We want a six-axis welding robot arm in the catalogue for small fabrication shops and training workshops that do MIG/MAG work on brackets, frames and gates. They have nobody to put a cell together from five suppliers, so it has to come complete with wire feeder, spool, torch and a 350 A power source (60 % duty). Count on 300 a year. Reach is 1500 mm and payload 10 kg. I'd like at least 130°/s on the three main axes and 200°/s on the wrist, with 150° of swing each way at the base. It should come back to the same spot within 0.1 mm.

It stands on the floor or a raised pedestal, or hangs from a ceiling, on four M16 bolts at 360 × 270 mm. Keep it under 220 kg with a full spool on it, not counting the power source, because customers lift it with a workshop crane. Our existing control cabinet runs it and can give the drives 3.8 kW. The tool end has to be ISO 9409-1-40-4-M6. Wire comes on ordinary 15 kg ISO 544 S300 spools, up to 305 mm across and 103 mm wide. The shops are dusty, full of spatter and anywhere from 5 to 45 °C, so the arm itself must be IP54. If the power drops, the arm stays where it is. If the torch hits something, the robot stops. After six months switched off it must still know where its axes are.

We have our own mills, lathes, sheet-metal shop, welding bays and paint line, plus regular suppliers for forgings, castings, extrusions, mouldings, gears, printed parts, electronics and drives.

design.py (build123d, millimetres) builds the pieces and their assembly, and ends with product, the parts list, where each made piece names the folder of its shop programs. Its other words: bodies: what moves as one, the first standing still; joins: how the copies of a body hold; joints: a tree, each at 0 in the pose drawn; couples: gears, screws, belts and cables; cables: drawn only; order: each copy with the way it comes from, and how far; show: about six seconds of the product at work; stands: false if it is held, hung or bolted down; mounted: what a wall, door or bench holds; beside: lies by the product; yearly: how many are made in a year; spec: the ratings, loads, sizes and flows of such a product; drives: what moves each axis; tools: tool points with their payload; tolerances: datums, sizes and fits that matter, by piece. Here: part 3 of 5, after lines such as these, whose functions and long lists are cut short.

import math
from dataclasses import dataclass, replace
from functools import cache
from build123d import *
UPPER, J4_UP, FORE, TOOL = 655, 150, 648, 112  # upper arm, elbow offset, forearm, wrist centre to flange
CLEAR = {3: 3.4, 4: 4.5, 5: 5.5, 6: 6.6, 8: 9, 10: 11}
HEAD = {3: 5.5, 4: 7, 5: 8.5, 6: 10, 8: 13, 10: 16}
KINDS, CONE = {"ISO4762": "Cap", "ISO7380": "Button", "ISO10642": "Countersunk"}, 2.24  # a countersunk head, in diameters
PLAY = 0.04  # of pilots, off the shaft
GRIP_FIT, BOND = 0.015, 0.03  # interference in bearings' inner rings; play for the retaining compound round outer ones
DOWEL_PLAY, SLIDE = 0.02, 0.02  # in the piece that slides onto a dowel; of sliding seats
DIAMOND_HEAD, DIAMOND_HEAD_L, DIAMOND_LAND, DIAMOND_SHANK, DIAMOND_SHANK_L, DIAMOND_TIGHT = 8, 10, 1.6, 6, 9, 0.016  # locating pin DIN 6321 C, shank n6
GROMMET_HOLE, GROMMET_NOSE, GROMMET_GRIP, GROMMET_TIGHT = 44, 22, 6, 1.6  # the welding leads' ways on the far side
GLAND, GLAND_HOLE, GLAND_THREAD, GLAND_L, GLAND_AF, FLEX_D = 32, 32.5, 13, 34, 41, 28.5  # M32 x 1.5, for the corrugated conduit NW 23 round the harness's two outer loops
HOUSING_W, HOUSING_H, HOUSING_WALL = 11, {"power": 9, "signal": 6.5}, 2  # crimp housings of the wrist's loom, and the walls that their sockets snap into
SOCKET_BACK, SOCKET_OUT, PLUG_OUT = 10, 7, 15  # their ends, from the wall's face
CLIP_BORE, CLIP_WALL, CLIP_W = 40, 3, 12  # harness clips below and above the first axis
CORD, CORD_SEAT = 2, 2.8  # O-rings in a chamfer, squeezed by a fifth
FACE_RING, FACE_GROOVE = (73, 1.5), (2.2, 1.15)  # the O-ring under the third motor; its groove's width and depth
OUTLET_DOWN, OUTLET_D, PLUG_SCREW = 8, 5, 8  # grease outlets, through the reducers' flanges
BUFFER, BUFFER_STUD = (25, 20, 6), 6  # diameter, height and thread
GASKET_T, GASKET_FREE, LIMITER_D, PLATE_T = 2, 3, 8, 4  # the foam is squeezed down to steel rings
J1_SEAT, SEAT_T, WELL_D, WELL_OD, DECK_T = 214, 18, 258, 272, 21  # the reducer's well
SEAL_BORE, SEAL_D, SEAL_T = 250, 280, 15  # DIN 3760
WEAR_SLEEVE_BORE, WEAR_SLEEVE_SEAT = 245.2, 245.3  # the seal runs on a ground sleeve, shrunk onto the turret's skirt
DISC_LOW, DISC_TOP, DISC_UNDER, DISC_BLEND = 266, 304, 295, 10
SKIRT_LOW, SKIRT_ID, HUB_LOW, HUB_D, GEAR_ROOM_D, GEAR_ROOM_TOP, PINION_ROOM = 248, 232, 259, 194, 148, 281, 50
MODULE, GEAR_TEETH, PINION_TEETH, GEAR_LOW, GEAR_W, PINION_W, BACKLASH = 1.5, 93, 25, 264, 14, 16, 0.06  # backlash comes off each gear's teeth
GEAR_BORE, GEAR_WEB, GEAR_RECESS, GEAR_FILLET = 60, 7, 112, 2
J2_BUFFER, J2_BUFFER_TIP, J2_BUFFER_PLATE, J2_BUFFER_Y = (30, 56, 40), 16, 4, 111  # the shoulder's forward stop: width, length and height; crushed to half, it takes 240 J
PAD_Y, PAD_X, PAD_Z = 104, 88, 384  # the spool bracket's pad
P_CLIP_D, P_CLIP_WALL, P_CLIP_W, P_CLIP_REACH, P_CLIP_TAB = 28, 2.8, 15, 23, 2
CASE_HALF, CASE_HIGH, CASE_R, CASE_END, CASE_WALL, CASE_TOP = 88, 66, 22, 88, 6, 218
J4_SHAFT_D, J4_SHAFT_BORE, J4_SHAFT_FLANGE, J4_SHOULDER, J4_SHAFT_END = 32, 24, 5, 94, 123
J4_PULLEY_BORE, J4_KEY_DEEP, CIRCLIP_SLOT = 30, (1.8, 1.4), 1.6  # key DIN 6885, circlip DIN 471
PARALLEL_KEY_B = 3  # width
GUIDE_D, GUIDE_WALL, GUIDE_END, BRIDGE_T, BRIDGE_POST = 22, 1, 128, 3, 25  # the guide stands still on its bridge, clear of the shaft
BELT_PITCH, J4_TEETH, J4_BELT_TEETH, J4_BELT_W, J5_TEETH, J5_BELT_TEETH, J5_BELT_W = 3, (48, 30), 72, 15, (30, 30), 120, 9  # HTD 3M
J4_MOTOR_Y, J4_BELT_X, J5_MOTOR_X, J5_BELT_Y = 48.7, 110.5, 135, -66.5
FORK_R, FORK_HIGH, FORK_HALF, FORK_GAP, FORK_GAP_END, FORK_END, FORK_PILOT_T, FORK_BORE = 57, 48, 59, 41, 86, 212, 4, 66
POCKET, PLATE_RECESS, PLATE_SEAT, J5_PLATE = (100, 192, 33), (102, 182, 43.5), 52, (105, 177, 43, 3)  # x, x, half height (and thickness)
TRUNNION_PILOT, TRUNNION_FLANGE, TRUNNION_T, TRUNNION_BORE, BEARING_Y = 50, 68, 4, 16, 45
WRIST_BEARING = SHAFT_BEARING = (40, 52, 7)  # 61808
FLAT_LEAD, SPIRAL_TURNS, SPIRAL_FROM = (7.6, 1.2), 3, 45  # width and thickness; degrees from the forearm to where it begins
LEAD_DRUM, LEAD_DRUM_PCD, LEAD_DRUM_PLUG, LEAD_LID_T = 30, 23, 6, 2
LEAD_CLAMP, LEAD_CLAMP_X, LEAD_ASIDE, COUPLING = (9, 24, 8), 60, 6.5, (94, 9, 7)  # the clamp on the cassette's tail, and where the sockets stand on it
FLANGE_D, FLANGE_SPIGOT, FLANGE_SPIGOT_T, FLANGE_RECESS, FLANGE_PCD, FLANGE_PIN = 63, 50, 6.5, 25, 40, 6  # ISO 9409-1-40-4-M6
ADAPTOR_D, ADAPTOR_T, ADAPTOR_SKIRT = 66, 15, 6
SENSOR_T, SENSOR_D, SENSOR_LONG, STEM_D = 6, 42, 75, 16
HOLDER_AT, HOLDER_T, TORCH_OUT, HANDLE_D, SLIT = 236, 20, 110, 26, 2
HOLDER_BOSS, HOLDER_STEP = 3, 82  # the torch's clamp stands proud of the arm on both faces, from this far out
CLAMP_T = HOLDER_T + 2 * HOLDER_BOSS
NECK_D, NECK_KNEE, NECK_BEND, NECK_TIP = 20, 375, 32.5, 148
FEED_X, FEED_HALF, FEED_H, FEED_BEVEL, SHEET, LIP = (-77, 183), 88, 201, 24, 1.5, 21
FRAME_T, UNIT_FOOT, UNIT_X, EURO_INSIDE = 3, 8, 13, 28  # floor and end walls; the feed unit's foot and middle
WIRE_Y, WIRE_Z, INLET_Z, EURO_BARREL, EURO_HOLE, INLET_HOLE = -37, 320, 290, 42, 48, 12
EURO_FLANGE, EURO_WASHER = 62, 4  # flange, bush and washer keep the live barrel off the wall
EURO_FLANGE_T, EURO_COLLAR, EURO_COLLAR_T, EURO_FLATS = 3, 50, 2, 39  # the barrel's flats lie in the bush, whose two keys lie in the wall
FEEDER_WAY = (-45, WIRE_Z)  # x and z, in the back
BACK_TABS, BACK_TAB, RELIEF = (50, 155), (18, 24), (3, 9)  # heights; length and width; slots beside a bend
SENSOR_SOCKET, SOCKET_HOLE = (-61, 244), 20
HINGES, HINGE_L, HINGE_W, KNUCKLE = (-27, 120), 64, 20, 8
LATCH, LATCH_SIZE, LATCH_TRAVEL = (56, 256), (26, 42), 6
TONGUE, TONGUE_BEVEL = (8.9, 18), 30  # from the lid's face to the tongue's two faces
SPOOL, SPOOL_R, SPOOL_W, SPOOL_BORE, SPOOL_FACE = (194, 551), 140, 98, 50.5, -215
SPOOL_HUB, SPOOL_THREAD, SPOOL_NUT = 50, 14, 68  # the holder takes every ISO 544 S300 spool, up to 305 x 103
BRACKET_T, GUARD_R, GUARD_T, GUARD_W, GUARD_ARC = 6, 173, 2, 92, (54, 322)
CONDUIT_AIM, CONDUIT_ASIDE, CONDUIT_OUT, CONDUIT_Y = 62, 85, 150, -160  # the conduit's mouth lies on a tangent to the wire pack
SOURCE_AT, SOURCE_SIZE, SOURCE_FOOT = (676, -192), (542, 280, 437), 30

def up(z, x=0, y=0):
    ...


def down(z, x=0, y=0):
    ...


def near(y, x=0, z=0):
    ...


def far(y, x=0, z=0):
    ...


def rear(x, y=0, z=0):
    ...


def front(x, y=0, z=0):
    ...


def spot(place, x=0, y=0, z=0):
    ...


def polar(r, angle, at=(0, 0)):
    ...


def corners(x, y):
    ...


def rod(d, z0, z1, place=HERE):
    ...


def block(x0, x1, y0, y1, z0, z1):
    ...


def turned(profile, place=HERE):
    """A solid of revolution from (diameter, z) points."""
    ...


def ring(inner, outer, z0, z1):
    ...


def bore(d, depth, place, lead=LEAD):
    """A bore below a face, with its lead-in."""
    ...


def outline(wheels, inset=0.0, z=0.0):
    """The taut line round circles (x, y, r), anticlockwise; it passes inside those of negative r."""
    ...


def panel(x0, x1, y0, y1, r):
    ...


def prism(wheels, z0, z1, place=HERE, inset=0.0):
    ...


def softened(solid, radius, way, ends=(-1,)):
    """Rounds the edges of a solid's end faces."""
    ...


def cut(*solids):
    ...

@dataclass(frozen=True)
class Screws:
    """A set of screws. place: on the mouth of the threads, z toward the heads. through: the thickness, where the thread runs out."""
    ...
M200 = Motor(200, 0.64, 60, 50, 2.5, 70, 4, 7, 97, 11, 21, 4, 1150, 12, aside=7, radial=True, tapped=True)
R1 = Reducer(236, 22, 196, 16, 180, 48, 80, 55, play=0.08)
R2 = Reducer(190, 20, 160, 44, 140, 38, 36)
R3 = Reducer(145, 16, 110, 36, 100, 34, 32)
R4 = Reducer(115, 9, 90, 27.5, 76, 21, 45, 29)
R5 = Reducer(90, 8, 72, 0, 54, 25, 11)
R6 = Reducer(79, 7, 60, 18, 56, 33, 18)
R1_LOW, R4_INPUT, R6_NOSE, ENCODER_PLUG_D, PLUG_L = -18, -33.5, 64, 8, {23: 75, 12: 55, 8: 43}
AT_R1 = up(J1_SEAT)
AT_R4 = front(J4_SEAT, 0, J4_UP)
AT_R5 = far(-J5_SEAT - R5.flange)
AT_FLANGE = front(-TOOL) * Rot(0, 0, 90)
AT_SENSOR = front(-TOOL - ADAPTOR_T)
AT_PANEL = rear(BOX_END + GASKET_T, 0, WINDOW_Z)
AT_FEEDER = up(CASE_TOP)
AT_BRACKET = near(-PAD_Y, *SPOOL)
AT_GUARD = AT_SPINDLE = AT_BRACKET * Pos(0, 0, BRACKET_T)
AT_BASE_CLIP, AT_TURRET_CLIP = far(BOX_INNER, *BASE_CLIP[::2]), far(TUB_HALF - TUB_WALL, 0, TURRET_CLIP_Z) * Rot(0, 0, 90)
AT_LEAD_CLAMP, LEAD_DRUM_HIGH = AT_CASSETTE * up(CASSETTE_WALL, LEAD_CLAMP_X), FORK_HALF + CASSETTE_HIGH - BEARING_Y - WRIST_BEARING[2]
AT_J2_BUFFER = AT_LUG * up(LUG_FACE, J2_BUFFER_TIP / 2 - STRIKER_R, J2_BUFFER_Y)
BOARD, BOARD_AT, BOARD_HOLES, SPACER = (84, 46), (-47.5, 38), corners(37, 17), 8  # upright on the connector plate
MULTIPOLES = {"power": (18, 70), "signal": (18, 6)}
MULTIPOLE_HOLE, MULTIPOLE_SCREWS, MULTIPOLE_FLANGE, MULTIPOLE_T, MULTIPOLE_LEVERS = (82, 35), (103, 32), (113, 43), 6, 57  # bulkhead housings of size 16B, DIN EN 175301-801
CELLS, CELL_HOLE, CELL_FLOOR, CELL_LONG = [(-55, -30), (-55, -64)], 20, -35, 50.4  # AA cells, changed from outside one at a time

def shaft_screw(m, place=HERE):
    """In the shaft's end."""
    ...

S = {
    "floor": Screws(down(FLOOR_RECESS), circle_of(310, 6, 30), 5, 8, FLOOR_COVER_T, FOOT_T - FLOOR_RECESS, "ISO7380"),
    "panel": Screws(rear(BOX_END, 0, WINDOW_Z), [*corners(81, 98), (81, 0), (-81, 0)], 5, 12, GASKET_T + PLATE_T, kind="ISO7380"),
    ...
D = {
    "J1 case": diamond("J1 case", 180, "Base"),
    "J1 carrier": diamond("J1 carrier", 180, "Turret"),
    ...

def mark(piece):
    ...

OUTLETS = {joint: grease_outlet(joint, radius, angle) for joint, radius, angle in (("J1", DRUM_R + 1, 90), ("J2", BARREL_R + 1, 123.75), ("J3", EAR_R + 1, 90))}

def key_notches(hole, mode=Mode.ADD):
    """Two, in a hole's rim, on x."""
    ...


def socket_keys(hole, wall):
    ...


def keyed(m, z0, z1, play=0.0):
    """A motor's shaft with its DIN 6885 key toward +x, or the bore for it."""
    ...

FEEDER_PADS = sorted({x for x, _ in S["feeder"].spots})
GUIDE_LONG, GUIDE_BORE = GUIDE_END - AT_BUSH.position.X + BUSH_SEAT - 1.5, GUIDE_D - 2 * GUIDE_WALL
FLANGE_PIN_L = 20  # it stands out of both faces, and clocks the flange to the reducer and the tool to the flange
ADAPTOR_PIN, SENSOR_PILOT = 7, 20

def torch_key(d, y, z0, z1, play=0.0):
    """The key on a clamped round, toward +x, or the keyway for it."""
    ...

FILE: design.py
# ================================================================ feeder box (origin under the floor, on the elbow's pads)
def bent(points, thickness=SHEET):
    """The section of a bent sheet. points: its inner face, turning left; the inner radius is one thickness."""
    points = [Vector(*p) for p in points]
    ways = [(b - a).normalized() for a, b in zip(points, points[1:])]
    right = [Vector(w.Y, -w.X) * thickness for w in ways]
    mitres = [(a + b) / (1 + a.dot(b) / thickness**2) for a, b in zip(right, right[1:])]
    outer = [p + shift for p, shift in zip(points, [right[0], *mitres, right[-1]])]
    face = Face(Wire.make_polygon(points + outer[::-1]))
    for side, radius in ((points, thickness), (outer, 2 * thickness)):
        face = face.fillet_2d(radius, [face.vertices().sort_by_distance(p)[0] for p in side[1:-1]])
    return face


FEED_INNER = (FEED_X[0] + FRAME_T, FEED_X[1] - FRAME_T)
FEED_WALL_HOLES = [[(WIRE_Y, WIRE_Z - CASE_TOP, EURO_HOLE), (SENSOR_SOCKET[0], SENSOR_SOCKET[1] - CASE_TOP, SOCKET_HOLE)], [(WIRE_Y, INLET_Z - CASE_TOP, INLET_HOLE)]]
LIP_X, LIP_Y = (LATCH[0] - 20, LATCH[0] + 20), FEED_HALF - 4
SHELL_SECTION = [(FEED_HALF, 0), (FEED_HALF, FEED_H - FEED_BEVEL), (FEED_HALF - FEED_BEVEL, FEED_H), (1, FEED_H)]
WALL_GAP = 0.5  # between the end walls and the lid


def feeder_floor_holes():
    return [(x, y, CLEAR[6]) for x, y in S["feeder"].spots]


def feeder_end_outline():
    half, top = FEED_HALF - WALL_GAP, FEED_H - WALL_GAP
    return [(half, top - FEED_BEVEL), (half - FEED_BEVEL, top), (FEED_BEVEL - half, top), (-half, top - FEED_BEVEL)]


def make_feeder_frame():
    half, t = FEED_HALF - WALL_GAP, FRAME_T
    with BuildPart() as frame:
        extrude(Plane.XZ * bent([(FEED_INNER[0], FEED_H), (FEED_INNER[0], t), (FEED_INNER[1], t), (FEED_INNER[1], FEED_H)], t), half, both=True)
        with BuildSketch(Plane.YZ):
            Polygon((half, 0), *feeder_end_outline(), (-half, 0), align=None)
        extrude(amount=300, both=True, mode=Mode.INTERSECT)
        cut(block(LIP_X[0] - RELIEF[0], LIP_X[1] + RELIEF[0], -FEED_HALF, RELIEF[1] - LIP_Y, -1, 5))
        long, wide = BACK_TAB
        for z in BACK_TABS:
            cut(block(-300, 300, FEED_HALF - RELIEF[1], FEED_HALF, z - wide / 2 - RELIEF[0], z + wide / 2 + RELIEF[0]))
            tab = Solid.extrude(bent([(FEED_INNER[1], 70), (FEED_INNER[1], FEED_HALF - t), (FEED_X[1] - long, FEED_HALF - t)], t), (0, 0, wide)).moved(up(z - wide / 2))
            add([tab, tab.mirror(Plane.YZ.offset(sum(FEED_X) / 2))])
        add(Solid.extrude(Plane.YZ.offset(LIP_X[0]) * bent([(t - LIP_Y, LIP), (t - LIP_Y, t), (12 - LIP_Y, t)], t), (LIP_X[1] - LIP_X[0], 0, 0)))  # the latch's strike
        cut(*(rod(d, -1, t + 1, up(0, x, y)) for x, y, d in feeder_floor_holes()))
        cut(*(rod(d, -t - 1, t + 1, rear(x, y, z)) for x, holes in zip(FEED_X, FEED_WALL_HOLES) for y, z, d in holes))
        with BuildSketch(Plane(rear(FEED_X[0], *FEED_WALL_HOLES[0][0][:2]))):
            key_notches(EURO_HOLE)
        extrude(amount=t, mode=Mode.SUBTRACT)
        S["feeder back"].on(AT_FEEDER).tap()
    return frame.part


def feeder_shell():
    return Solid.extrude(Plane.YZ.offset(FEED_X[0]) * bent(SHELL_SECTION), (FEED_X[1] - FEED_X[0], 0, 0))


def make_feeder_back():
    with BuildPart() as back:
        add(feeder_shell())
        cut(rod(GROMMET_HOLE, -1, SHEET + 1, AT_FEEDER.inverse() * far(FEED_HALF, *FEEDER_WAY)))
        S["feeder back"].on(AT_FEEDER).clear()
    return back.part


LATCH_HOLE = (LATCH_SIZE[0] - 4, LATCH_SIZE[1] - 6)
AT_LATCH = near(-FEED_HALF - SHEET, LATCH[0], LATCH[1] - 4)
HINGE_Z = CASE_TOP + FEED_H + SHEET + KNUCKLE / 2


def make_feeder_lid():
    with BuildPart() as lid:
        add(feeder_shell().mirror(Plane.XZ))
        cut(block(-LATCH_HOLE[0] / 2, LATCH_HOLE[0] / 2, -LATCH_HOLE[1] / 2, LATCH_HOLE[1] / 2, -3, 1).moved(AT_FEEDER.inverse() * AT_LATCH))
    return lid.part


def hinge_leaf(side, knuckles, pin):
    with BuildPart() as leaf:
        add(block(-HINGE_L / 2, HINGE_L / 2, side * (KNUCKLE / 2 + 0.3), side * HINGE_W, -KNUCKLE / 2, -KNUCKLE / 2 + 2.5))
        for a, b in knuckles:
            add([rod(KNUCKLE, a, b, rear(0)), block(a, b, side * 1, side * HINGE_W, -KNUCKLE / 2, -KNUCKLE / 2 + 2.5)])
        add(rod(4 if pin else 4.1, -HINGE_L / 2, HINGE_L / 2, rear(0)), mode=Mode.ADD if pin else Mode.SUBTRACT)
    return leaf.part


def make_hinge_fixed_leaf():
    return hinge_leaf(1, [(-HINGE_L / 2, -16.1), (16.1, HINGE_L / 2)], True)


def make_hinge_lid_leaf():
    return hinge_leaf(-1, [(-16, 16)], False)


def make_latch_body():
    (w, h), (a, b) = LATCH_SIZE, LATCH_HOLE
    with BuildPart() as body:
        add([prism(panel(-w / 2, w / 2, -h / 2, h / 2, 2), 0, 1.5), block(-a / 2, a / 2, -b / 2, b / 2, -5, 0), block(-a / 2, a / 2, -12, b / 2, -TONGUE[1] - 2, 0), block(-a / 2 - 0.7, a / 2 + 0.7, -8, 8, -4, -SHEET)])
        cut(block(-8.1, 8.1, -12, 16, -TONGUE[1] - 0.1, 2))
    return body.part


def make_latch_slide():
    tip, (catch, deep) = CASE_TOP + LIP - 4 - AT_LATCH.position.Z, TONGUE
    with BuildPart() as slide:
        with BuildSketch(Plane.YZ):  # the tongue's bevel rides over the strike as the lid shuts
            Polygon((tip, -catch), (tip, -catch - 0.6), (tip + (deep - catch - 0.6) * math.tan(math.radians(TONGUE_BEVEL)), -deep), (16 - LATCH_TRAVEL, -deep), (16 - LATCH_TRAVEL, 0.5), (-12, 0.5), (-12, -catch), align=None)
        extrude(amount=8, both=True)
        cut(rod(13, -5, 1, up(0, 0, 9)))  # finger grip
    return slide.part


# ================================================================ spool holder (origin on the spool's axis, z outward)
BRACKET_FOOT = [(p.X, p.Y) for p in S["bracket"].on(AT_BRACKET).points()]
BRACKET_OUTLINE = [(*BRACKET_FOOT[2], 10), (*BRACKET_FOOT[3], 10), (0, 0, 69), (-146, 36, 7), (-140, 8, 7), (-124, -44, -22), (*BRACKET_FOOT[1], 10.5)]
TAB_W, TAB_ROOT, TAB_HIGH = 24, 60, -CONDUIT_Y - PAD_Y + 12  # the tab holds the conduit
AT_TAB = Rot(0, 0, CONDUIT_AIM) * Pos(0, -CONDUIT_ASIDE, 0)
TAB_ARM = [(0, 0, 50), (*tuple(spot(AT_TAB, TAB_ROOT))[:2], TAB_W / 2 - 1)]
AT_CONDUIT = AT_TAB * rear(CONDUIT_OUT + BRACKET_T, 0, -CONDUIT_Y - PAD_Y)


def bracket_holes():
    return [(x, y, CLEAR[6]) for x, y in BRACKET_FOOT + [(p.X, p.Y) for p in S["spindle"].on(AT_BRACKET).points()]]


def make_spool_bracket():
    with BuildPart() as bracket:
        add([prism(BRACKET_OUTLINE, 0, BRACKET_T), prism(TAB_ARM, 0, BRACKET_T)])
        add(Solid.extrude(Plane.XZ.offset(TAB_W / 2) * bent([(TAB_ROOT - 10, BRACKET_T), (CONDUIT_OUT, BRACKET_T), (CONDUIT_OUT, TAB_HIGH)], BRACKET_T), (0, TAB_W, 0)).moved(AT_TAB))
        cut(*(rod(d, -1, BRACKET_T + 1, up(0, x, y)) for x, y, d in bracket_holes()), rod(INLET_HOLE, -BRACKET_T - 1, 1, AT_CONDUIT))
        S["guard"].on(AT_BRACKET).tap()
    return bracket.part


GUARD_HUB = 52  # clears the spool's hub


def guard_back_outline():
    a, b = GUARD_ARC
    return Wire([Edge.make_three_point_arc(*(polar(GUARD_R - GUARD_T, t) for t in (a, (a + b) / 2, b))), Edge.make_line(polar(GUARD_R - GUARD_T, b), polar(GUARD_HUB, b + 10)),
                 Edge.make_three_point_arc(*(polar(GUARD_HUB, t) for t in (b + 10, (a + b) / 2, a - 10))), Edge.make_line(polar(GUARD_HUB, a - 10), polar(GUARD_R - GUARD_T, a))])


def make_guard_back():
    with BuildPart() as back:
        extrude(Face(guard_back_outline()), GUARD_T, dir=(0, 0, 1))
        S["guard"].on(AT_GUARD).clear()
    return back.part


def make_guard_band():
    with BuildPart() as band:
        with BuildSketch(Plane.XZ):
            Polygon((GUARD_R - GUARD_T, 0), (GUARD_R, 0), (GUARD_R, GUARD_W), (GUARD_R - GUARD_T, GUARD_W), align=None)
        revolve(axis=Axis.Z, revolution_arc=GUARD_ARC[1] - GUARD_ARC[0])
    return band.part


SPOOL_LOW = -SPOOL_FACE - SPOOL_W + AT_SPINDLE.position.Y  # the spool's back, from the spindle's foot


def make_spindle():
    with BuildPart() as spindle:
        add(turned([(0, 0), (70, 0), (70, 6), (30, 6), (30, 14), (20, 14), (20, 92), (30, 92), (30, 98), (0, 98)]))
        S["spindle"].on(AT_SPINDLE).tap()
    return spindle.part


def make_spool_hub():
    top = SPOOL_LOW + SPOOL_W
    with BuildPart() as hub:
        add(turned([(72, 1), (100, 1), (100, SPOOL_LOW), (SPOOL_HUB, SPOOL_LOW), (SPOOL_HUB, top - 12), (48, top - 12), (48, top + SPOOL_THREAD), (32, top + SPOOL_THREAD), (32, 92), (20.1, 92), (20.1, 14),
                    (32, 14), (32, 6.4), (72, 6.4)]))
        add(rod(9, SPOOL_LOW - 1, SPOOL_LOW + 14, up(0, 44.5)))  # drive pin
    return hub.part


def make_spool_nut():
    with BuildPart() as nut:
        add(turned([(48, 0), (SPOOL_NUT, 0), (SPOOL_NUT, SPOOL_THREAD), (SPOOL_NUT - 5, SPOOL_THREAD + 2.5), (0, SPOOL_THREAD + 2.5), (0, SPOOL_THREAD + 0.5), (48, SPOOL_THREAD + 0.5)]))
    return nut.part


def make_spool():
    r, w, core = SPOOL_R, SPOOL_W, 72
    with BuildPart() as spool:
        add(turned([(2 * core, 0), (2 * r, 0), (2 * r, 5), (2 * r - 24, 5), (2 * r - 24, w - 5), (2 * r, w - 5), (2 * r, w), (2 * core, w)]))
        add(turned([(SPOOL_BORE, 0), (62, 0), (62, w), (SPOOL_BORE, w)]))
        add([block(29, core + 1, -2, 2, 0, w - 6).rotate(Axis.Z, a) for a in range(0, 360, 45)])
        add(rod(18, 0, 30, up(0, 44.5)))
        cut(rod(9.2, 0, 16, up(0, 44.5)))
        cut(*(block(core + 14, r - 5, -0.8, 0.8, z, z + 1.5).rotate(Axis.Z, a) for a in range(0, 360, 15) for z in (0, w - 1.5)))
        cut(turned([(2 * core + 24, w - 1), (2 * core + 27, w - 1), (2 * core + 27, w), (2 * core + 24, w)]))
    return spool.part


# ================================================================ bought units
def motor_body(m, z0, z1, notch=True):
    """The square body, relieved at its corners for the flange's screws."""
    with BuildPart() as body:
        with BuildSketch(Plane.XY.offset(z0)):
            Rectangle(m.side, m.side)
            Circle(m.pcd / 2 + 1.05 * m.screw + 1, mode=Mode.INTERSECT)
            if notch:
                with PolarLocations(m.pcd / 2 + 10, 4, 45):
                    SlotCenterToCenter(20, HEAD[m.screw] + 3, mode=Mode.SUBTRACT)
        extrude(amount=z1 - z0)
    return body.part


def motor_stator(m, screws):
    back, gap = -0.62 * m.long, 0.52 * m.side
    with BuildPart() as stator:
        add([motor_body(m, -m.flange, 0, False), motor_body(m, back, -m.flange), turned([(0, 0), (m.pilot - PLAY, 0), (m.pilot - PLAY, m.pilot_t - 0.5), (m.pilot - 1, m.pilot_t), (0, m.pilot_t)])])
        cut(rod(gap + 1, back + 0.1 * m.long, -m.flange - 6), rod(m.shaft + 3.06, back, m.pilot_t))
        screws.tap() if m.tapped else screws.clear()
    return stator.part


def motor_rotor(m):
    with BuildPart() as rotor:
        add([rod(m.shaft + 3, -0.62 * m.long, m.pilot_t), rod(0.52 * m.side, -0.52 * m.long + 0.2, -m.flange - 6.2), rod(m.shaft, -0.92 * m.long, m.shaft_l)])
        add(rod(0.6 * m.side, -0.73 * m.long, -0.69 * m.long))  # brake disc
        add(keyed(m, m.shaft_l - 12, m.shaft_l - 1)[1])
        shaft_screw(m).tap()
    return rotor.part


def motor_brake(m):
    with BuildPart() as brake:
        add(motor_body(m, -0.82 * m.long, -0.62 * m.long))
        cut(rod(0.6 * m.side + 2, -0.73 * m.long - 0.3, -0.69 * m.long + 0.3), rod(m.shaft + 1, -m.long, 0))
        for size in (m.plug, ENCODER_PLUG_D) if m.plug else ():
            add(rod(size, 0, 8, m.socket(size)))
            x = m.socket(size).position.X
            add(rod(size + 4, -5, 0, m.socket(size)) if m.radial else block(x - size / 2 - 2, x + size / 2 + 2, m.side / 2 - 1, m.side / 2 + m.plug + 6, -0.82 * m.long, -0.74 * m.long))
        if not m.plug:
            add(block(-6.5, 6.5, m.side / 2 - 1, m.side / 2 + 8, -0.8 * m.long, -0.68 * m.long))
    return brake.part


def motor_encoder(m):
    with BuildPart() as encoder:
        add(softened(rod(0.72 * m.side, -m.long, -0.82 * m.long), 0.04 * m.side, Axis.Z, (0,)))
        cut(rod(0.55 * m.side, -0.95 * m.long, -0.85 * m.long), rod(m.shaft + 1, -0.9 * m.long, 0))
    return encoder.part


def make_motor_plug(size):
    with BuildPart() as plug:
        add(turned([(size, 0), (size + 4, 0), (size + 4, 12), (size + 2, 12), (size + 2, PLUG_L[size] - 6), (size - 3, PLUG_L[size]), (0, PLUG_L[size]), (0, 9), (size, 9)]))
    return plug.part


def reducer_case(r, joint, place, motor=None, top=None, nose=None):
    """motor: one that seats on its back."""
    floor = -r.depth + (0 if r is R1 else 16 if r in (R2, R3) else 3 if r is R5 else 10)
    top, nose = top or r.out_z - 3, (nose or r.body) - r.play
    low = [(r.body - 1.5, -r.depth), (r.body - r.play, -r.depth + 1), (r.body - r.play, 0)] if r.depth else []
    with BuildPart() as case:
        add(turned([(0, -r.depth), *low, (r.od, 0), (r.od, r.flange), (nose, r.flange), (nose, top - 0.7), (nose - 1.4, top), (0, top)]))
        cut(rod(r.out_d + 0.06, floor, r.out_z), rod(r.input_d + 0.06, -r.depth, floor + 1))
        S[joint + " case"].on(place).clear()
        D[joint + " case"].on(place).clear(r.flange)
        mark(joint + " reducer case")
        if joint in OUTLETS:
            port = place.inverse() * OUTLETS[joint][2]
            cut(rod(OUTLET_D, 0, OUTLET_DOWN + OUTLET_D, port), rod(OUTLET_D, 0, r.od / 2, port * front(0, 0, OUTLET_DOWN)))
        if motor:
            cut(bore(motor.pilot, motor.pilot_t + 0.5, down(-r.depth), CORD_SEAT if r is R2 else 0.5))
            S[joint + " motor"].on(place).tap()
        if r is R3:
            cut(ring(FACE_RING[0] - 0.7, FACE_RING[0] - 0.7 + 2 * FACE_GROOVE[0], -r.depth, FACE_GROOVE[1] - r.depth))
    return case.part


def nipple_thread(r):
    return Screws(up(r.out_z), [(0, 0)], GREASE_NIPPLE_D, 6, 0)


def reducer_output(r, key, place, floor, room):
    """key: of its screws and dowel. room: the top of the pocket that holds the input."""
    with BuildPart() as output:
        add(turned([(0, floor), (r.out_d - r.play, floor), (r.out_d - r.play, r.out_z - 0.6), (r.out_d - 1.2, r.out_z), (0, r.out_z)]))
        cut(rod(r.input_d + 0.06, floor, room))
        S[key].on(place).tap() if r is not R1 else S[key].on(place).clear()
        if r is R6:
            cut(rod(FLANGE_PIN + DOWEL_PLAY, -FLANGE_PIN_L, 0, place.inverse() * AT_FLANGE * Pos(FLANGE_PCD / 2, 0)))
        else:
            D[key].on(place).clear()
        if r is R1:
            S["sleeve"].on(AT_R1).tap()
        if r in (R2, R3):
            cut(rod(3, room, r.out_z))
            nipple_thread(r).tap()
    return output.part


def reducer_input(r, m):
    """The input gear or wave generator, keyed to the motor's shaft."""
    with BuildPart() as sleeve:
        add(rod(r.input_d, m.pilot_t + 1, m.shaft_l + shaft_screw(m).grip + shaft_screw(m).d))
        cut(*keyed(m, 0, m.shaft_l, 0.02))
        shaft_screw(m).clear(sunk=8)
    return sleeve.part


def make_j1_input():
    top = GEAR_LOW - J1_SEAT
    with BuildPart() as shaft:
        add([ring(R1.bore, R1.input_d, R1_LOW + 5, top), ring(R1.bore, GEAR_BORE - PLAY, top, top + 5)])
        S["gear"].on(AT_R1).tap()
    return shaft.part


def make_j4_input():
    with BuildPart() as shaft:
        add([ring(R4.bore, R4.input_d, R4_INPUT, R4.out_z - 10)])
        S["J4 shaft"].on(AT_R4).tap()
    return shaft.part


def make_j4_output():
    with BuildPart() as output:
        add(reducer_output(R4, "hub", AT_R4, -R4.depth + 10.2, R4.out_z - 9.8))
        cut(rod(R4.bore, 0, R4.out_z))
    return output.part


def make_j5_input():
    end = M200.shaft_l + PLATE_SEAT + AT_R5.position.Y
    with BuildPart() as shaft:
        add([rod(R5.input_d, -end, 12), keyed(M200, -end + 1, -end + 12)[1]])
    return shaft.part


def pitch_radius(teeth):
    return teeth * BELT_PITCH / math.tau


def pulley_teeth(teeth, wide):
    """HTD 3M; the belt's middle on z = 0."""
    r, face = pitch_radius(teeth) - 0.38, wide / 2 + 0.6
    with BuildPart() as pulley:
        with BuildSketch(Plane.XY.offset(-face)):
            Circle(r)
            with PolarLocations(r - 0.3, teeth):
                Circle(0.95, mode=Mode.SUBTRACT)
        extrude(amount=2 * face)
    return pulley.part


def make_pulley(teeth, wide, motor, flanged=True):
    """Keyed, with a set screw below the teeth. The driven pulleys have no flanges, so that the belts slide on over them."""
    r, face = pitch_radius(teeth) - 0.38, wide / 2 + 0.6
    with BuildPart() as pulley:
        add(pulley_teeth(teeth, wide))
        if flanged:
            add([rod(2 * r + 4, -face - 1.2, -face), rod(2 * r + 4, face, face + 1.2)])
        cut(*keyed(motor, -20, 20, SLIDE), rod(3, 0, r + 1, far(0)))
    return pulley.part


def make_shaft_pulley():
    """Its hub carries the bearing, so that both come off the shaft by hand."""
    (d, _, wide), low = SHAFT_BEARING, J4_SHOULDER - J4_BELT_X
    with BuildPart() as pulley:
        add(pulley_teeth(J4_TEETH[0], J4_BELT_W))
        add(turned([(0, low), (d - 1, low), (d + GRIP_FIT, low + 0.5), (d + GRIP_FIT, low + wide), (d + 2.5, low + wide), (d + 2.5, -J4_BELT_W / 2 - 0.6), (0, -J4_BELT_W / 2 - 0.6)]))
        cut(bore(J4_PULLEY_BORE, 40, down(low), 0.3), block(0, J4_PULLEY_BORE / 2 + J4_KEY_DEEP[1], -PARALLEL_KEY_B / 2, PARALLEL_KEY_B / 2, low, 20))
    return pulley.part


EXTERNAL_CIRCLIP_T = 1.5  # ring thickness
EXTERNAL_CIRCLIP_LUG = 5  # height of the lugs, across the ring
EXTERNAL_CIRCLIP_B = 3.5  # ring's width opposite the gap
EXTERNAL_CIRCLIP_HOLE = 2  # plier holes
EXTERNAL_CIRCLIP_WIDE = 4  # width of a lug, along the ring
EXTERNAL_CIRCLIP_GROOVE = 28.6  # groove diameter
EXTERNAL_CIRCLIP_GAP = 4.2  # gap between the lugs, fitted


def make_external_circlip_ring():
    inner = EXTERNAL_CIRCLIP_GROOVE / 2  # it sits on the groove's floor
    across = EXTERNAL_CIRCLIP_GAP / 2 + EXTERNAL_CIRCLIP_WIDE / 2  # from the middle to a plier hole
    with BuildPart() as ring:
        with BuildSketch() as flat:
            with Locations((0, 0.2 * EXTERNAL_CIRCLIP_B)):
                Circle(inner + 0.8 * EXTERNAL_CIRCLIP_B)  # off centre: the ring thins towards its lugs
            with Locations((-across, -0.6 * inner), (across, -0.6 * inner)):
                Rectangle(EXTERNAL_CIRCLIP_WIDE, inner + EXTERNAL_CIRCLIP_LUG, align=(Align.CENTER, Align.MAX))
            Circle(inner + EXTERNAL_CIRCLIP_LUG, mode=Mode.INTERSECT)
            Circle(inner, mode=Mode.SUBTRACT)
            Rectangle(EXTERNAL_CIRCLIP_GAP, inner + 2 * EXTERNAL_CIRCLIP_LUG, align=(Align.CENTER, Align.MAX), mode=Mode.SUBTRACT)
            fillet(flat.vertices(), 0.15 * EXTERNAL_CIRCLIP_B)
            down = math.sqrt((inner + EXTERNAL_CIRCLIP_LUG - EXTERNAL_CIRCLIP_HOLE) ** 2 - across**2)
            with Locations((-across, -down), (across, -down)):
                Circle(EXTERNAL_CIRCLIP_HOLE / 2, mode=Mode.SUBTRACT)  # for the pliers
        extrude(amount=EXTERNAL_CIRCLIP_T)
    return ring.part


def make_belt(teeth, centres, wide):
    """Drawn with its teeth on the free runs only."""
    wheels = [(0, 0, pitch_radius(teeth[0])), (centres, 0, pitch_radius(teeth[1]))]
    with BuildPart() as belt:
        with BuildSketch(Plane.XY.offset(-wide / 2)):
            add(Face(outline(wheels, -0.8)))
            add(Face(inner := outline(wheels, 0.38)), mode=Mode.SUBTRACT)
            for run in inner.edges().filter_by(GeomType.LINE):
                with Locations(*[run.position_at(k / run.length) for k in range(9, int(run.length) - 7, BELT_PITCH)]):
                    Circle(0.9)
        extrude(amount=wide)
    return belt.part


def make_bearing_ring(size, outer):
    d, big, wide = size
    mid = (d + big) / 2
    with BuildPart() as race:
        add(ring(mid - 2.5 + 0.06, big, 0, wide) if outer else ring(d, mid - 2.5, 0, wide))
    return race.part


def make_shaft_seal():
    with BuildPart() as seal:
        add(turned([(SEAL_D + 0.4, 0), (SEAL_D + 0.4, 1 - SEAL_T), (SEAL_D - 1, -SEAL_T), (SEAL_D - 5, -SEAL_T), (SEAL_D - 5, -2.5), (SEAL_BORE + 8, -2.5), (SEAL_BORE + 6, -9), (SEAL_BORE - 0.6, -8),
                    (SEAL_BORE + 3, -3), (SEAL_BORE - 0.3, -0.5), (SEAL_BORE + 1, 0)]))  # sealing lip, then dust lip
    return seal.part


def make_seal_sleeve():
    with BuildPart() as sleeve:
        add(turned([(WEAR_SLEEVE_BORE, 0), (SEAL_BORE - 2, 0), (SEAL_BORE, 3), (SEAL_BORE, DISC_LOW - SKIRT_LOW), (WEAR_SLEEVE_BORE, DISC_LOW - SKIRT_LOW)]))
    return sleeve.part


def make_o_ring(d, cord):
    with BuildPart() as o_ring:
        Torus((d + cord) / 2, cord / 2)
    return o_ring.part


# The harness, of torsion-rated cable: J1 to J6 carry phases, earth and brake, E1 to E6 the encoders. Each cable's diameter, and its place in the bundles
CORDS = {"weld": 18, "gas": 8, "control": 8, "earth": 4, "J1": 12, "J2": 12, "J3": 8.5, "J4": 6.5, "J5": 6.5, "J6": 6.5, **{f"E{k}": 5.5 for k in range(1, 7)}, "lead": FLAT_LEAD[1]}
SLEEVE_SEATS = {"weld": (7, 8), "gas": (-4.5, 15), "control": (15.5, -2), "earth": (1, 17.5), "J1": (9.5, -10), "J2": (-5, -13), "J3": (-13, 8), "J4": (-16.5, 1), "J5": (-5.5, 6), "J6": (-10, 1),
                "E1": (3.5, -16.5), "E2": (-13.5, -10.5), "E3": (-16, -5.5), "E4": (-7.5, -4.5), "E5": (-3, -0.5), "E6": (0.5, -6)}
WAY_SEATS = {"J3": (0, 7), "J4": (-7, 3), "J5": (7, 3), "J6": (0, -1), "E3": (-7, -3.5), "E4": (-3, -7.5), "E5": (7, -3.5), "E6": (3, -7.5)}
WELD_SEATS = {"weld": polar(4.5, -42), "gas": polar(10, 166), "control": polar(10, 110)}  # these three go on outside the arm, in free air
TURRET_SEATS = {**WELD_SEATS, "earth": polar(11, 56)}  # the earth wire is tied to them as far as its screw
GUIDE_SEATS = {"J5": (5, -45), "J6": (5, -135), "E5": (5, 45), "E6": (5, 135)}  # radius and angle
COIL_X, COIL_R, COIL_TURNS, COIL_STEPS = (490, 266), 26, 4, 40  # in the forearm: it takes the fourth axis's twist, and gives slack to plug the wrist


def make_grommet(wall, seats, flip=1):
    """Split, so that it goes round the laid cables; it seals and grips each of them. flip: -1 where they run inward."""
    hole = GROMMET_HOLE
    floor, way, groove = GROMMET_NOSE - GROMMET_GRIP, hole - 6, hole + GROMMET_TIGHT
    with BuildPart() as grommet:
        add(turned([(way, -wall - 2), (hole + 3, -wall - 2), (hole + 3, -wall), (groove, -wall), (groove, 0), (hole + 8, 0), (hole + 6, 3), (hole, 3), (hole - 4, GROMMET_NOSE), (0, GROMMET_NOSE), (0, floor),
                    (way - 3, floor), (way, 0)]))
        cut(*(rod(CORDS[name], 0, GROMMET_NOSE, up(0, flip * x, y)) for name, (x, y) in seats.items()))
    return grommet.part


def make_conduit_gland():
    """Divisible, like its nut. It locks into the conduit's ribs and lets it swivel; its insert clamps each cable."""
    with BuildPart() as gland:
        with BuildSketch():
            RegularPolygon(GLAND_AF / 2, 6, major_radius=False)
        extrude(amount=6)
        add([rod(GLAND, -GLAND_THREAD, 0), softened(rod(GLAND_AF - 3, 6, GLAND_L), 2, Axis.Z)])
        cut(bore(FLEX_D, GLAND_L - 12, up(GLAND_L)), bore(GLAND - 6, GLAND_THREAD, down(-GLAND_THREAD), 1.5), *(rod(CORDS[name], 0, 12, up(0, *seat)) for name, seat in WAY_SEATS.items()))
    return gland.part


def make_guide_clamp():
    """Split; pressed into the guide's mouth, it covers the rim and grips each lead of the wrist's loom."""
    with BuildPart() as clamp:
        add(turned([(0, -12), (GUIDE_BORE - 1, -12), (GUIDE_BORE + 0.8, -10), (GUIDE_BORE + 0.8, 0), (GUIDE_D + 6, 0), (GUIDE_D + 6, 1), (GUIDE_D + 4, 2), (0, 2)]))
        cut(*(bore(CORDS[name], 14, up(2, *polar(*seat)), 0.2) for name, seat in GUIDE_SEATS.items()))
    return clamp.part


def make_drum_clamp():
    """Split; pressed into the drum, it grips the flat leads on the wrist."""
    with BuildPart() as clamp:
        add(turned([(0, 0), (TRUNNION_BORE - 0.4, 0), (TRUNNION_BORE + 0.8, 1), (TRUNNION_BORE + 0.8, LEAD_DRUM_PLUG), (0, LEAD_DRUM_PLUG)]))
        cut(block(-FLAT_LEAD[1], FLAT_LEAD[1], -FLAT_LEAD[0] / 2, FLAT_LEAD[0] / 2, 0, LEAD_DRUM_PLUG))
    return clamp.part


def make_loom_grommet():
    """In the fork's root: it grips the wrist's loom where the coil ends, so that the plugs take no twist."""
    floor, spigot = COIL_X[1] - 1 - FORK_END - FORK_PILOT_T, FORK_BORE + GROMMET_TIGHT
    with BuildPart() as grommet:
        add(turned([(FORK_BORE - 8, -10), (FORK_BORE - 1, -10), (spigot, -8), (spigot, 0), (FORK_BORE + 8, 0), (FORK_BORE + 8, 3), (FORK_BORE, 3), (32, floor + GROMMET_GRIP), (0, floor + GROMMET_GRIP),
                    (0, floor), (28, floor), (FORK_BORE - 8, 0)]))
        cut(*(rod(CORDS[name], 0, floor + GROMMET_GRIP, up(0, *polar(r, angle + 360 * COIL_TURNS))) for name, (r, angle) in GUIDE_SEATS.items()))
    return grommet.part


def make_harness_clip(reach):
    with BuildPart() as clip:
        with BuildSketch():
            RegularPolygon(5, 6, major_radius=False)
        extrude(amount=CLIP_BORE / 2 + 1 - reach)
        add(ring(CLIP_BORE, CLIP_BORE + 2 * CLIP_WALL, -CLIP_W / 2, CLIP_W / 2).moved(rear(0, 0, -reach)))
        S["turret clip"].on(AT_TURRET_CLIP).tap()
    return clip.part


P_CLIP_HIGH = P_CLIP_D / 2 + P_CLIP_WALL


def make_p_clip():
    with BuildPart() as clip:
        add([rod(2 * P_CLIP_HIGH, -P_CLIP_W / 2, P_CLIP_W / 2, far(0, -P_CLIP_REACH, P_CLIP_HIGH)), block(-P_CLIP_REACH, P_CLIP_W / 2, -P_CLIP_W / 2, P_CLIP_W / 2, 0, P_CLIP_TAB)])
        cut(rod(P_CLIP_D, -P_CLIP_W, P_CLIP_W, far(0, -P_CLIP_REACH, P_CLIP_HIGH)), rod(CLEAR[6], 0, P_CLIP_TAB))
    return clip.part


def make_washer(inner, outer, thickness):
    with BuildPart() as washer:
        add(ring(inner, outer, 0, thickness))
    return washer.part


RING_TERMINAL_HOLE = 6.4  # hole in the ring
RING_TERMINAL_B = 12  # ring's outer diameter
RING_TERMINAL_T = 1  # ring thickness
RING_TERMINAL_F = 13  # from the stud's axis to the sleeve
RING_TERMINAL_H = 13.5  # sleeve length
RING_TERMINAL_BARREL = 5.6  # barrel's outer diameter; its bore is BARREL - 2 T
RING_TERMINAL_BARRELL = 6.2  # barrel length
RING_TERMINAL_SLEEVE = 6.7  # sleeve diameter before crimping

def make_ring_terminal_terminal():
    with BuildPart() as terminal:
        with BuildSketch():
            Circle(RING_TERMINAL_B / 2)
            with Locations((RING_TERMINAL_F / 2 - 0.1, 0)):
                Rectangle(RING_TERMINAL_F - 0.2, 0.85 * RING_TERMINAL_BARREL)  # the neck, which runs into the barrel
            Circle(RING_TERMINAL_HOLE / 2, mode=Mode.SUBTRACT)
        extrude(amount=RING_TERMINAL_T)
        with BuildSketch(Plane.YZ.offset(RING_TERMINAL_F - 0.8)):
            with Locations((0, RING_TERMINAL_BARREL / 2)):
                Circle(RING_TERMINAL_BARREL / 2)
                Circle(RING_TERMINAL_BARREL / 2 - RING_TERMINAL_T, mode=Mode.SUBTRACT)
        extrude(amount=RING_TERMINAL_BARRELL)
    return terminal.part


def make_ring_terminal_sleeve():
    with BuildPart() as sleeve:
        with BuildSketch(Plane.YZ.offset(RING_TERMINAL_F)):
            with Locations((0, RING_TERMINAL_BARREL / 2)):
                Circle(RING_TERMINAL_SLEEVE / 2)
                Circle(RING_TERMINAL_BARREL / 2 + 0.03, mode=Mode.SUBTRACT)
        extrude(amount=RING_TERMINAL_H)
        fillet(sleeve.edges().filter_by(GeomType.CIRCLE).group_by(Axis.X)[-1].sort_by(SortBy.RADIUS)[-1], 0.2)
    return sleeve.part


GREASE_NIPPLE_D = 6  # thread, major diameter
GREASE_NIPPLE_DEEP = 5.5  # length of the thread
GREASE_NIPPLE_AF = 7  # hexagon, across flats
GREASE_NIPPLE_BODY = 3  # height of the hexagon
GREASE_NIPPLE_ANGLE = 0  # the head's lean from the thread's axis
GREASE_NIPPLE_Z = 3  # height at which the head's axis leaves the thread's
GREASE_NIPPLE_OUT = 0  # along the head's axis to its foot
GREASE_NIPPLE_HEAD = 6.5  # diameter of the head's bead, which the coupler grips


def make_grease_nipple_nipple():
    lean = math.radians(GREASE_NIPPLE_ANGLE)
    along = (math.sin(lean), 0, math.cos(lean))
    with BuildPart() as nipple:
        Cylinder(GREASE_NIPPLE_D / 2, GREASE_NIPPLE_DEEP, align=(Align.CENTER, Align.CENTER, Align.MAX))
        chamfer(nipple.edges().group_by(Axis.Z)[0], 0.6)
        with BuildSketch():
            RegularPolygon(GREASE_NIPPLE_AF / 2, 6, major_radius=False, rotation=30)  # a flat faces +x
        extrude(amount=GREASE_NIPPLE_BODY)
        with BuildSketch(Plane(origin=(0, 0, GREASE_NIPPLE_Z), x_dir=(along[2], 0, -along[0]), z_dir=(0, -1, 0))):  # half the head
            f = GREASE_NIPPLE_OUT
            Polygon((0, 0), (3, 0), (3, f), (2.45, f + 1.4), (2.45, f + 2.8), (GREASE_NIPPLE_HEAD / 2, f + 3.8), (GREASE_NIPPLE_HEAD / 2, f + 4.9), (1.6, f + 7.5), (0, f + 7.5), align=None)
        revolve(axis=Axis((0, 0, GREASE_NIPPLE_Z), along))
        with Locations(Plane(origin=(0, 0, GREASE_NIPPLE_Z), x_dir=(along[2], 0, -along[0]), z_dir=along).offset(GREASE_NIPPLE_OUT + 7.5)):
            Cylinder(1, 1, mode=Mode.SUBTRACT)
            with Locations((0, 0, -0.9)):
                Sphere(0.9)  # the ball that closes it
        with Locations((0, 0, -GREASE_NIPPLE_DEEP)):
            Cylinder(1.25, GREASE_NIPPLE_DEEP + GREASE_NIPPLE_Z, align=(Align.CENTER, Align.CENTER, Align.MIN), mode=Mode.SUBTRACT)
    return nipple.part


def make_lead_clamp():
    (long, wide, high), (flat, thick) = LEAD_CLAMP, FLAT_LEAD
    with BuildPart() as clamp:
        add(block(-long / 2, long / 2, -wide / 2, wide / 2, 0, high))
        cut(*(block(-long, long, y - flat / 2, y + flat / 2, (high - thick) / 2, (high + thick) / 2) for y in (-LEAD_ASIDE, LEAD_ASIDE)))
        S["lead clamp"].on(AT_LEAD_CLAMP).clear(sunk=high)
    return clamp.part


def housing(kind, inset, z0, z1):
    half_w, half_h = HOUSING_W / 2 - inset, HOUSING_H[kind] / 2 - inset
    return prism(panel(-half_w, half_w, -half_h, half_h, 1.2 - inset), z0, z1)


def make_loom_socket(kind):
    """It snaps into a wall from behind, by two ears; the wall's face on z = 0."""
    half, high = HOUSING_W / 2, HOUSING_H[kind] / 2
    with BuildPart() as socket:
        add([housing(kind, 0, -SOCKET_BACK, SOCKET_OUT), block(-half - 2, half + 2, -2, 2, -HOUSING_WALL - 2, -HOUSING_WALL), block(-half - 0.7, half + 0.7, -1.5, 1.5, 0, 2.5)])
        cut(housing(kind, 0.9, 1, SOCKET_OUT), block(-1.6, 1.6, 0, high, 3, 5))
    return socket.part


def make_loom_plug(kind):
    """Slim enough to pass the guide or the trunnion beside the other leads; its latch catches in the socket's window."""
    high = HOUSING_H[kind] / 2
    with BuildPart() as plug:
        add([housing(kind, 1, 1, SOCKET_OUT), housing(kind, 0.5, SOCKET_OUT, PLUG_OUT), block(-1.5, 1.5, 0, high - 0.4, 3.1, 5), block(-2, 2, 0, high + 1.5, SOCKET_OUT + 1, PLUG_OUT - 2)])
    return plug.part


def make_buffer(size):
    d, high, stud = size
    with BuildPart() as buffer:
        add([softened(rod(d, 0, high), 1.5, Axis.Z), rod(stud, -BUFFER_STUD, 0)])
    return buffer.part


def make_shoulder_buffer():
    (wide, long, high), low = J2_BUFFER, J2_BUFFER_PLATE
    with BuildPart() as buffer:
        with BuildSketch(Plane.XZ):
            Polygon((-wide / 2, low), (wide / 2, low), (J2_BUFFER_TIP / 2, low + high), (-J2_BUFFER_TIP / 2, low + high), align=None)
        extrude(amount=long / 2, both=True)
        S["J2 buffer"].on(AT_J2_BUFFER).clear(sunk=high)
    return buffer.part


def make_shoulder_buffer_plate():
    with BuildPart() as plate:
        Box(*J2_BUFFER[:2], J2_BUFFER_PLATE, align=(Align.CENTER, Align.CENTER, Align.MIN))
        S["J2 buffer"].on(AT_J2_BUFFER).clear()
    return plate.part


def make_screw(kind, d, length):
    head = {"ISO4762": [(d, 0), (HEAD[d], 0), (HEAD[d], 0.9 * d), (0.9 * HEAD[d], d)], "ISO7380": [(d, 0), (1.9 * d, 0), (1.9 * d, 0.08 * d), (1.6 * d, 0.3 * d), (0.95 * d, 0.55 * d)],
            "ISO10642": [(d, (1 - CONE) * d / 2), (CONE * d, 0)]}[kind]
    top = head[-1][1]
    with BuildPart() as screw:
        add(turned([(0, -length), (0.8 * d, -length), (d, -length + 0.1 * d), *head, (0, top)]))
        with BuildSketch(Plane.XY.offset(top)):
            RegularPolygon({3: 2.5, 4: 3, 5: 4, 6: 5, 8: 6, 10: 8}[d] / 2 * (1 if kind == "ISO4762" else 0.75), 6, major_radius=False)
        extrude(amount=0.55 * (head[0][1] - top), mode=Mode.SUBTRACT)
    return screw.part


def make_pin(d, long):
    with BuildPart() as pin:
        add(turned([(0, 0), (d - 0.6, 0), (d, 0.3), (d, long - 0.3), (d - 0.6, long), (0, long)]))
    return pin.part


def make_diamond_pin():
    """The head stands on z = 0 and keeps two lands, on y."""
    r, land, waist = DIAMOND_HEAD / 2, DIAMOND_LAND / 2, 0.4 * DIAMOND_HEAD
    tip, shank = math.sqrt(r**2 - land**2), DIAMOND_SHANK + DIAMOND_TIGHT
    with BuildPart() as pin:
        with BuildSketch():
            with BuildLine():
                Polyline((land, tip), (waist, 1.2), (waist, -1.2), (land, -tip))
                RadiusArc((land, -tip), (-land, -tip), r)
                Polyline((-land, -tip), (-waist, -1.2), (-waist, 1.2), (-land, tip))
                RadiusArc((-land, tip), (land, tip), r)
            make_face()
        extrude(amount=DIAMOND_HEAD_L)
        add(turned([(0, 0), (2 * r + 2, 0), (2 * r + 2, DIAMOND_HEAD_L - 4), (2 * r - 1, DIAMOND_HEAD_L), (0, DIAMOND_HEAD_L)]), mode=Mode.INTERSECT)
        add(down(0) * turned([(0, 0), (shank, 0), (shank, DIAMOND_SHANK_L - 0.5), (shank - 1, DIAMOND_SHANK_L), (0, DIAMOND_SHANK_L)]))
    return pin.part


def make_fitting(hole, wall, outside, inside, long=14, way=0):
    """A panel socket or gland: flange on z = 0, thread through the wall."""
    with BuildPart() as fitting:
        add(turned([(way, -wall - inside), (hole, -wall - inside), (hole, 0), (hole + 7, 0), (hole + 7, 2.5), (outside, 2.5), (outside, long), (way, long)]))
    return fitting.part


def make_welding_current_socket():
    hole, outside, inside = FITTINGS["weld"]
    with BuildPart() as socket:
        add([make_fitting(hole, PLATE_T, outside, inside, 30), *socket_keys(hole, PLATE_T)])
    return socket.part


def make_conduit_fitting():
    """Of plastic, since the wire is live; its inner mouth is belled."""
    with BuildPart() as fitting:
        add(turned([(9, -12), (INLET_HOLE, -12), (INLET_HOLE, 0), (19, 0), (19, 2.5), (12, 2.5), (12, 14), (3, 14), (3, -3), (5, -9)]))
    return fitting.part


NUT_HIGH = {12: 4, 20: 4, 30: 6, GLAND: 6, 42: 6}


def make_panel_nut(hole):
    with BuildPart() as nut:
        with BuildSketch():
            RegularPolygon(hole / 2 + 3, 6, major_radius=False)
            Circle(hole / 2, mode=Mode.SUBTRACT)
        extrude(amount=NUT_HIGH[hole])
    return nut.part


def make_air_inlet():
    with BuildPart() as barb:
        add(turned([(2.5, -4), (6, -4), (6, 0), (9, 0), (9, 3), (5, 3), (5, 12), (6, 12), (4, 18), (2.5, 18)]))
    return barb.part


def make_multipole(kind):
    (w, h), (long, wide), lever = MULTIPOLE_HOLE, MULTIPOLE_FLANGE, MULTIPOLE_LEVERS / 2
    with BuildPart() as socket:
        add([prism(panel(-long / 2, long / 2, -wide / 2, wide / 2, 4), 0, MULTIPOLE_T), prism(panel(-46.5, 46.5, -wide / 2, wide / 2, 4), MULTIPOLE_T, 28), prism(panel(-w / 2 + 1, w / 2 - 1, -h / 2 + 1, h / 2 - 1, 3), -14, 0)])
        for x, y in corners(1, 1):  # the cheeks of its two locking levers
            add([rod(8, y * wide / 2, y * lever, far(0, x * 22, 16)), prism([(x * 22, 16, 7), (x * 38, 36, 5)], *sorted((-y * lever, -y * (lever - 3))), near(0))])
        cut(prism(panel(-w / 2 + 1, w / 2 - 1, -h / 2 + 1, h / 2 - 1, 3), 12, 28))
        add([rod(2.5 if kind == "power" else 1.6, 12, 22, up(0, x, y)) for x in range(-33, 34, 11) for y in (-9, 0, 9)])  # contacts
        S["multipole"].on(AT_PANEL * Pos(*MULTIPOLES[kind], PLATE_T)).clear()
    return socket.part


def make_cell_holder():
    d = CELL_HOLE
    with BuildPart() as holder:
        add(turned([(15, 10), (d, 10), (d, 2.5), (d + 7, 2.5), (d + 7, 0), (d, 0), (d, -14), (18, -14), (18, CELL_FLOOR - 7), (0, CELL_FLOOR - 7), (0, CELL_FLOOR), (15, CELL_FLOOR)]))
    return holder.part


def make_cell_cap():
    top = CELL_FLOOR + CELL_LONG
    with BuildPart() as cap:
        add(turned([(CELL_HOLE, 2.5), (26, 2.5), (26, top + 2), (24, top + 3), (0, top + 3), (0, top), (15, top), (15, 10.5), (CELL_HOLE, 10.5)]))
    return cap.part


def make_cell():
    with BuildPart() as cell:
        add([rod(14.5, 0, 49), rod(5, 49, CELL_LONG)])
    return cell.part


def make_spacer():
    with BuildPart() as spacer:
        with BuildSketch():
            RegularPolygon(2.75, 6, major_radius=False)
        extrude(amount=SPACER)
        add(rod(3, -PLATE_T, 0))
        cut(rod(3, SPACER - 6, SPACER))
    return spacer.part


def make_battery_board():
    with BuildPart() as board:
        with BuildSketch():
            RectangleRounded(*BOARD, 2)
            with Locations(*BOARD_HOLES):
                Circle(1.6, mode=Mode.SUBTRACT)
        extrude(amount=1.6)
    return board.part


FEED_ROLLS = [(UNIT_X + x, z) for x in (-23, 23) for z in (-15.2, 15.2)]


def make_feed_unit():
    x, z, foot = UNIT_X, WIRE_Z - CASE_TOP, (FRAME_T, FRAME_T + UNIT_FOOT)
    with BuildPart() as unit:
        add([block(FEEDER_PADS[0], 152, -30, 30, *foot), *(block(pad - 9, pad + 9, -63, 63, *foot) for pad in FEEDER_PADS)])  # it stands over the elbow's pads
        add([block(x - 20, x + 30, -28, -8, FRAME_T, z), prism(panel(x - 57, x + 59, z - 42, z + 42, 8), 12, 28, near(0))])
        add([rod(64, -12, 24, far(0, x, z)), rod(56, x + 17, x + 112, rear(0, 20, z - 6)), rod(60, 20, 40, far(0, x, z))])  # worm gear and motor
        add([block(x + at, x + at + 12, WIRE_Y - 8, -27, z - 7, z + 7) for at in (-57, -6, 47)])  # wire guides
        add([rod(9, FEED_INNER[0] + EURO_INSIDE, x - 53, rear(0, WIRE_Y, z))])
        add([block(x - 39, x + 39, WIRE_Y - 7, -27, z + 32, z + 40), rod(16, z + 40, z + 62, up(0, x, WIRE_Y + 2))])  # pressure arm and its knob
        add([turned([(0, 27), (16, 27), (16, -6 - WIRE_Y), (10, -6 - WIRE_Y), (10, 6 - WIRE_Y), (16, 6 - WIRE_Y), (16, 10 - WIRE_Y), (0, 10 - WIRE_Y)], near(0, at, z + dz)) for at, dz in FEED_ROLLS])
        add([block(116, 150, -30, -2, FRAME_T, 44), rod(26, 44, 66, up(0, 133, -16))])  # gas valve
        S["feeder"].on(AT_FEEDER).clear()
    return unit.part


def make_feed_rolls():
    with BuildPart() as roll:
        add(turned([(10, -6), (30, -6), (30, -0.6), (29, 0), (30, 0.6), (30, 6), (10, 6)]))
    return roll.part


EURO_FACE = EURO_FLANGE_T + EURO_COLLAR_T


def euro_barrel(play=0.0):
    return rod(EURO_BARREL + play, -FRAME_T - EURO_INSIDE, EURO_FLANGE_T) & block(-EURO_BARREL, EURO_BARREL, -(EURO_FLATS + play) / 2, (EURO_FLATS + play) / 2, -50, 50)


def make_euro_socket():
    with BuildPart() as socket:
        add([euro_barrel(), rod(EURO_COLLAR, EURO_FLANGE_T, EURO_FACE), rod(38, EURO_FACE, EURO_FACE + 9)])
    return socket.part


def make_euro_flange():
    with BuildPart() as flange:
        add([rod(EURO_FLANGE, 0, EURO_FLANGE_T), rod(EURO_HOLE - 0.2, -FRAME_T - 1.5, 0), *socket_keys(EURO_HOLE, FRAME_T)])
        cut(euro_barrel(0.1))
    return flange.part


def make_euro_washer():
    with BuildPart() as washer:
        add(ring(EURO_BARREL + 0.2, EURO_FLANGE, 0, EURO_WASHER))
        cut(rod(EURO_HOLE, 0, 2))  # laps over the flange's bush
    return washer.part


def make_euro_plug():
    with BuildPart() as plug:
        add(turned([(38, 4), (44, 4), (44, 28), (32, 30), (32, 36), (0, 36), (0, 12), (38, 12)]))
        add([block(20, 29, -3, 3, 16, 28).rotate(Axis.Z, a) for a in (0, 90, 180, 270)])
    return plug.part


def make_shock_sensor():
    end = HOLDER_AT + HOLDER_T - TOOL - ADAPTOR_T
    with BuildPart() as sensor:
        add(turned([(0, -2.5), (SENSOR_PILOT - PLAY, -2.5), (SENSOR_PILOT - PLAY, 0), (ADAPTOR_D, 0), (ADAPTOR_D, SENSOR_T), (SENSOR_D, SENSOR_T), (SENSOR_D, SENSOR_LONG - 3), (SENSOR_D - 6, SENSOR_LONG), (24, SENSOR_LONG),
                    (20, SENSOR_LONG + 10), (24, SENSOR_LONG + 16), (24, SENSOR_LONG + 22), (20, end - HOLDER_T - 4), (20, end - HOLDER_T), (STEM_D, end - HOLDER_T), (STEM_D, end - 0.5), (STEM_D - 1, end), (0, end)]))
        add([prism(panel(8, 17, 16, 42, 3), 14, 66), rod(10, 2 + SENSOR_T, 14, up(0, 12.5, 35)), rod(8, 66, 74, up(0, 12.5, 28))])  # switch and its plugs
        add(torch_key(STEM_D, 0, end - HOLDER_T, end - 4))
        S["sensor"].on(AT_SENSOR).clear()
        D["sensor"].on(AT_SENSOR).clear(SENSOR_T)
    return sensor.part


AT_NOZZLE = Pos(0, 0, NECK_KNEE - HOLDER_AT + HOLDER_BOSS) * Rot(NECK_BEND, 0, 0)
NOZZLE_FROM = 70


def make_torch_neck():
    knee = AT_NOZZLE.position.Z
    with BuildPart() as neck:
        with BuildLine():
            FilletPolyline((0, 0, CLAMP_T), (0, 0, knee), spot(AT_NOZZLE, 0, 0, NOZZLE_FROM), radius=60)
        with BuildSketch(Plane.XY.offset(CLAMP_T)):
            Circle(NECK_D / 2)
        sweep()
        add(turned([(0, -14), (NECK_D, -14), (NECK_D, 0), (HANDLE_D, 0), (HANDLE_D, CLAMP_T), (HANDLE_D + 2, CLAMP_T), (HANDLE_D + 2, CLAMP_T + 2), (NECK_D, CLAMP_T + 4), (0, CLAMP_T + 4)]))
        add(torch_key(HANDLE_D, 0, 4, CLAMP_T))
        add(turned([(0, NOZZLE_FROM - 1), (16, NOZZLE_FROM - 1), (16, NOZZLE_FROM + 30), (8, NOZZLE_FROM + 40), (6, NECK_TIP), (0, NECK_TIP)], AT_NOZZLE))  # diffuser and contact tip
    return neck.part


def make_hose_nut():
    with BuildPart() as nut:
        add(turned([(0, -27), (29, -27), (31, -25), (31, 0), (NECK_D, 0), (NECK_D, -16), (0, -16)]))
    return nut.part


def make_gas_nozzle():
    a, b = NOZZLE_FROM, NECK_TIP - 3
    with BuildPart() as nozzle:
        add(turned([(16, a), (21, a), (21, a + 8), (20, a + 8), (20, a + 32), (21.5, a + 32), (21.5, b - 10), (18, b), (15, b), (17, a + 34), (16, a + 30)]))
    return nozzle.part


SOURCE_LID, SOURCE_FACE = 36, 26


def make_source_case():
    (long, wide, high), low = SOURCE_SIZE, SOURCE_FOOT
    with BuildPart() as case:
        with BuildSketch(Plane.XZ):
            Polygon((20, low), (long, low), (long, high - SOURCE_LID), (0, high - SOURCE_LID), (0, low + 100), align=None)
        extrude(amount=-wide)
        cut(block(-1, SOURCE_FACE + 20, 4, wide - 4, low + 4, high))
        for y, way in ((0, -1), (wide, 1)):  # vents
            add(block(66, 160, y, y + 3 * way, low + 36, low + 290))
            cut(*(block(x, x + 18, y + 3 * way, y - 2 * way, z, z + 5) for x in range(72, 150, 21) for z in range(low + 44, low + 280, 13)))
    return case.part


def make_source_lid():
    long, wide, high = SOURCE_SIZE
    with BuildPart() as lid:
        add(block(0, long, 0, wide, high - SOURCE_LID, high))
        cut(block(-1, SOURCE_FACE + 20, 4, wide - 4, 0, high - 3))
        for x in (36, long - 60):
            with BuildSketch(Plane.YZ.offset(x)):
                with Locations((wide / 2, high - 1)):
                    Trapezoid(196, 62, 62, align=(Align.CENTER, Align.MIN))
                    fillet(vertices().sort_by(Axis.Y)[-2:], 16)
                    Trapezoid(148, 44, 64, align=(Align.CENTER, Align.MIN), mode=Mode.SUBTRACT)
            extrude(amount=24)
    return lid.part


SOURCE_SOCKETS = [(50, 78), (140, 78), (230, 78)]
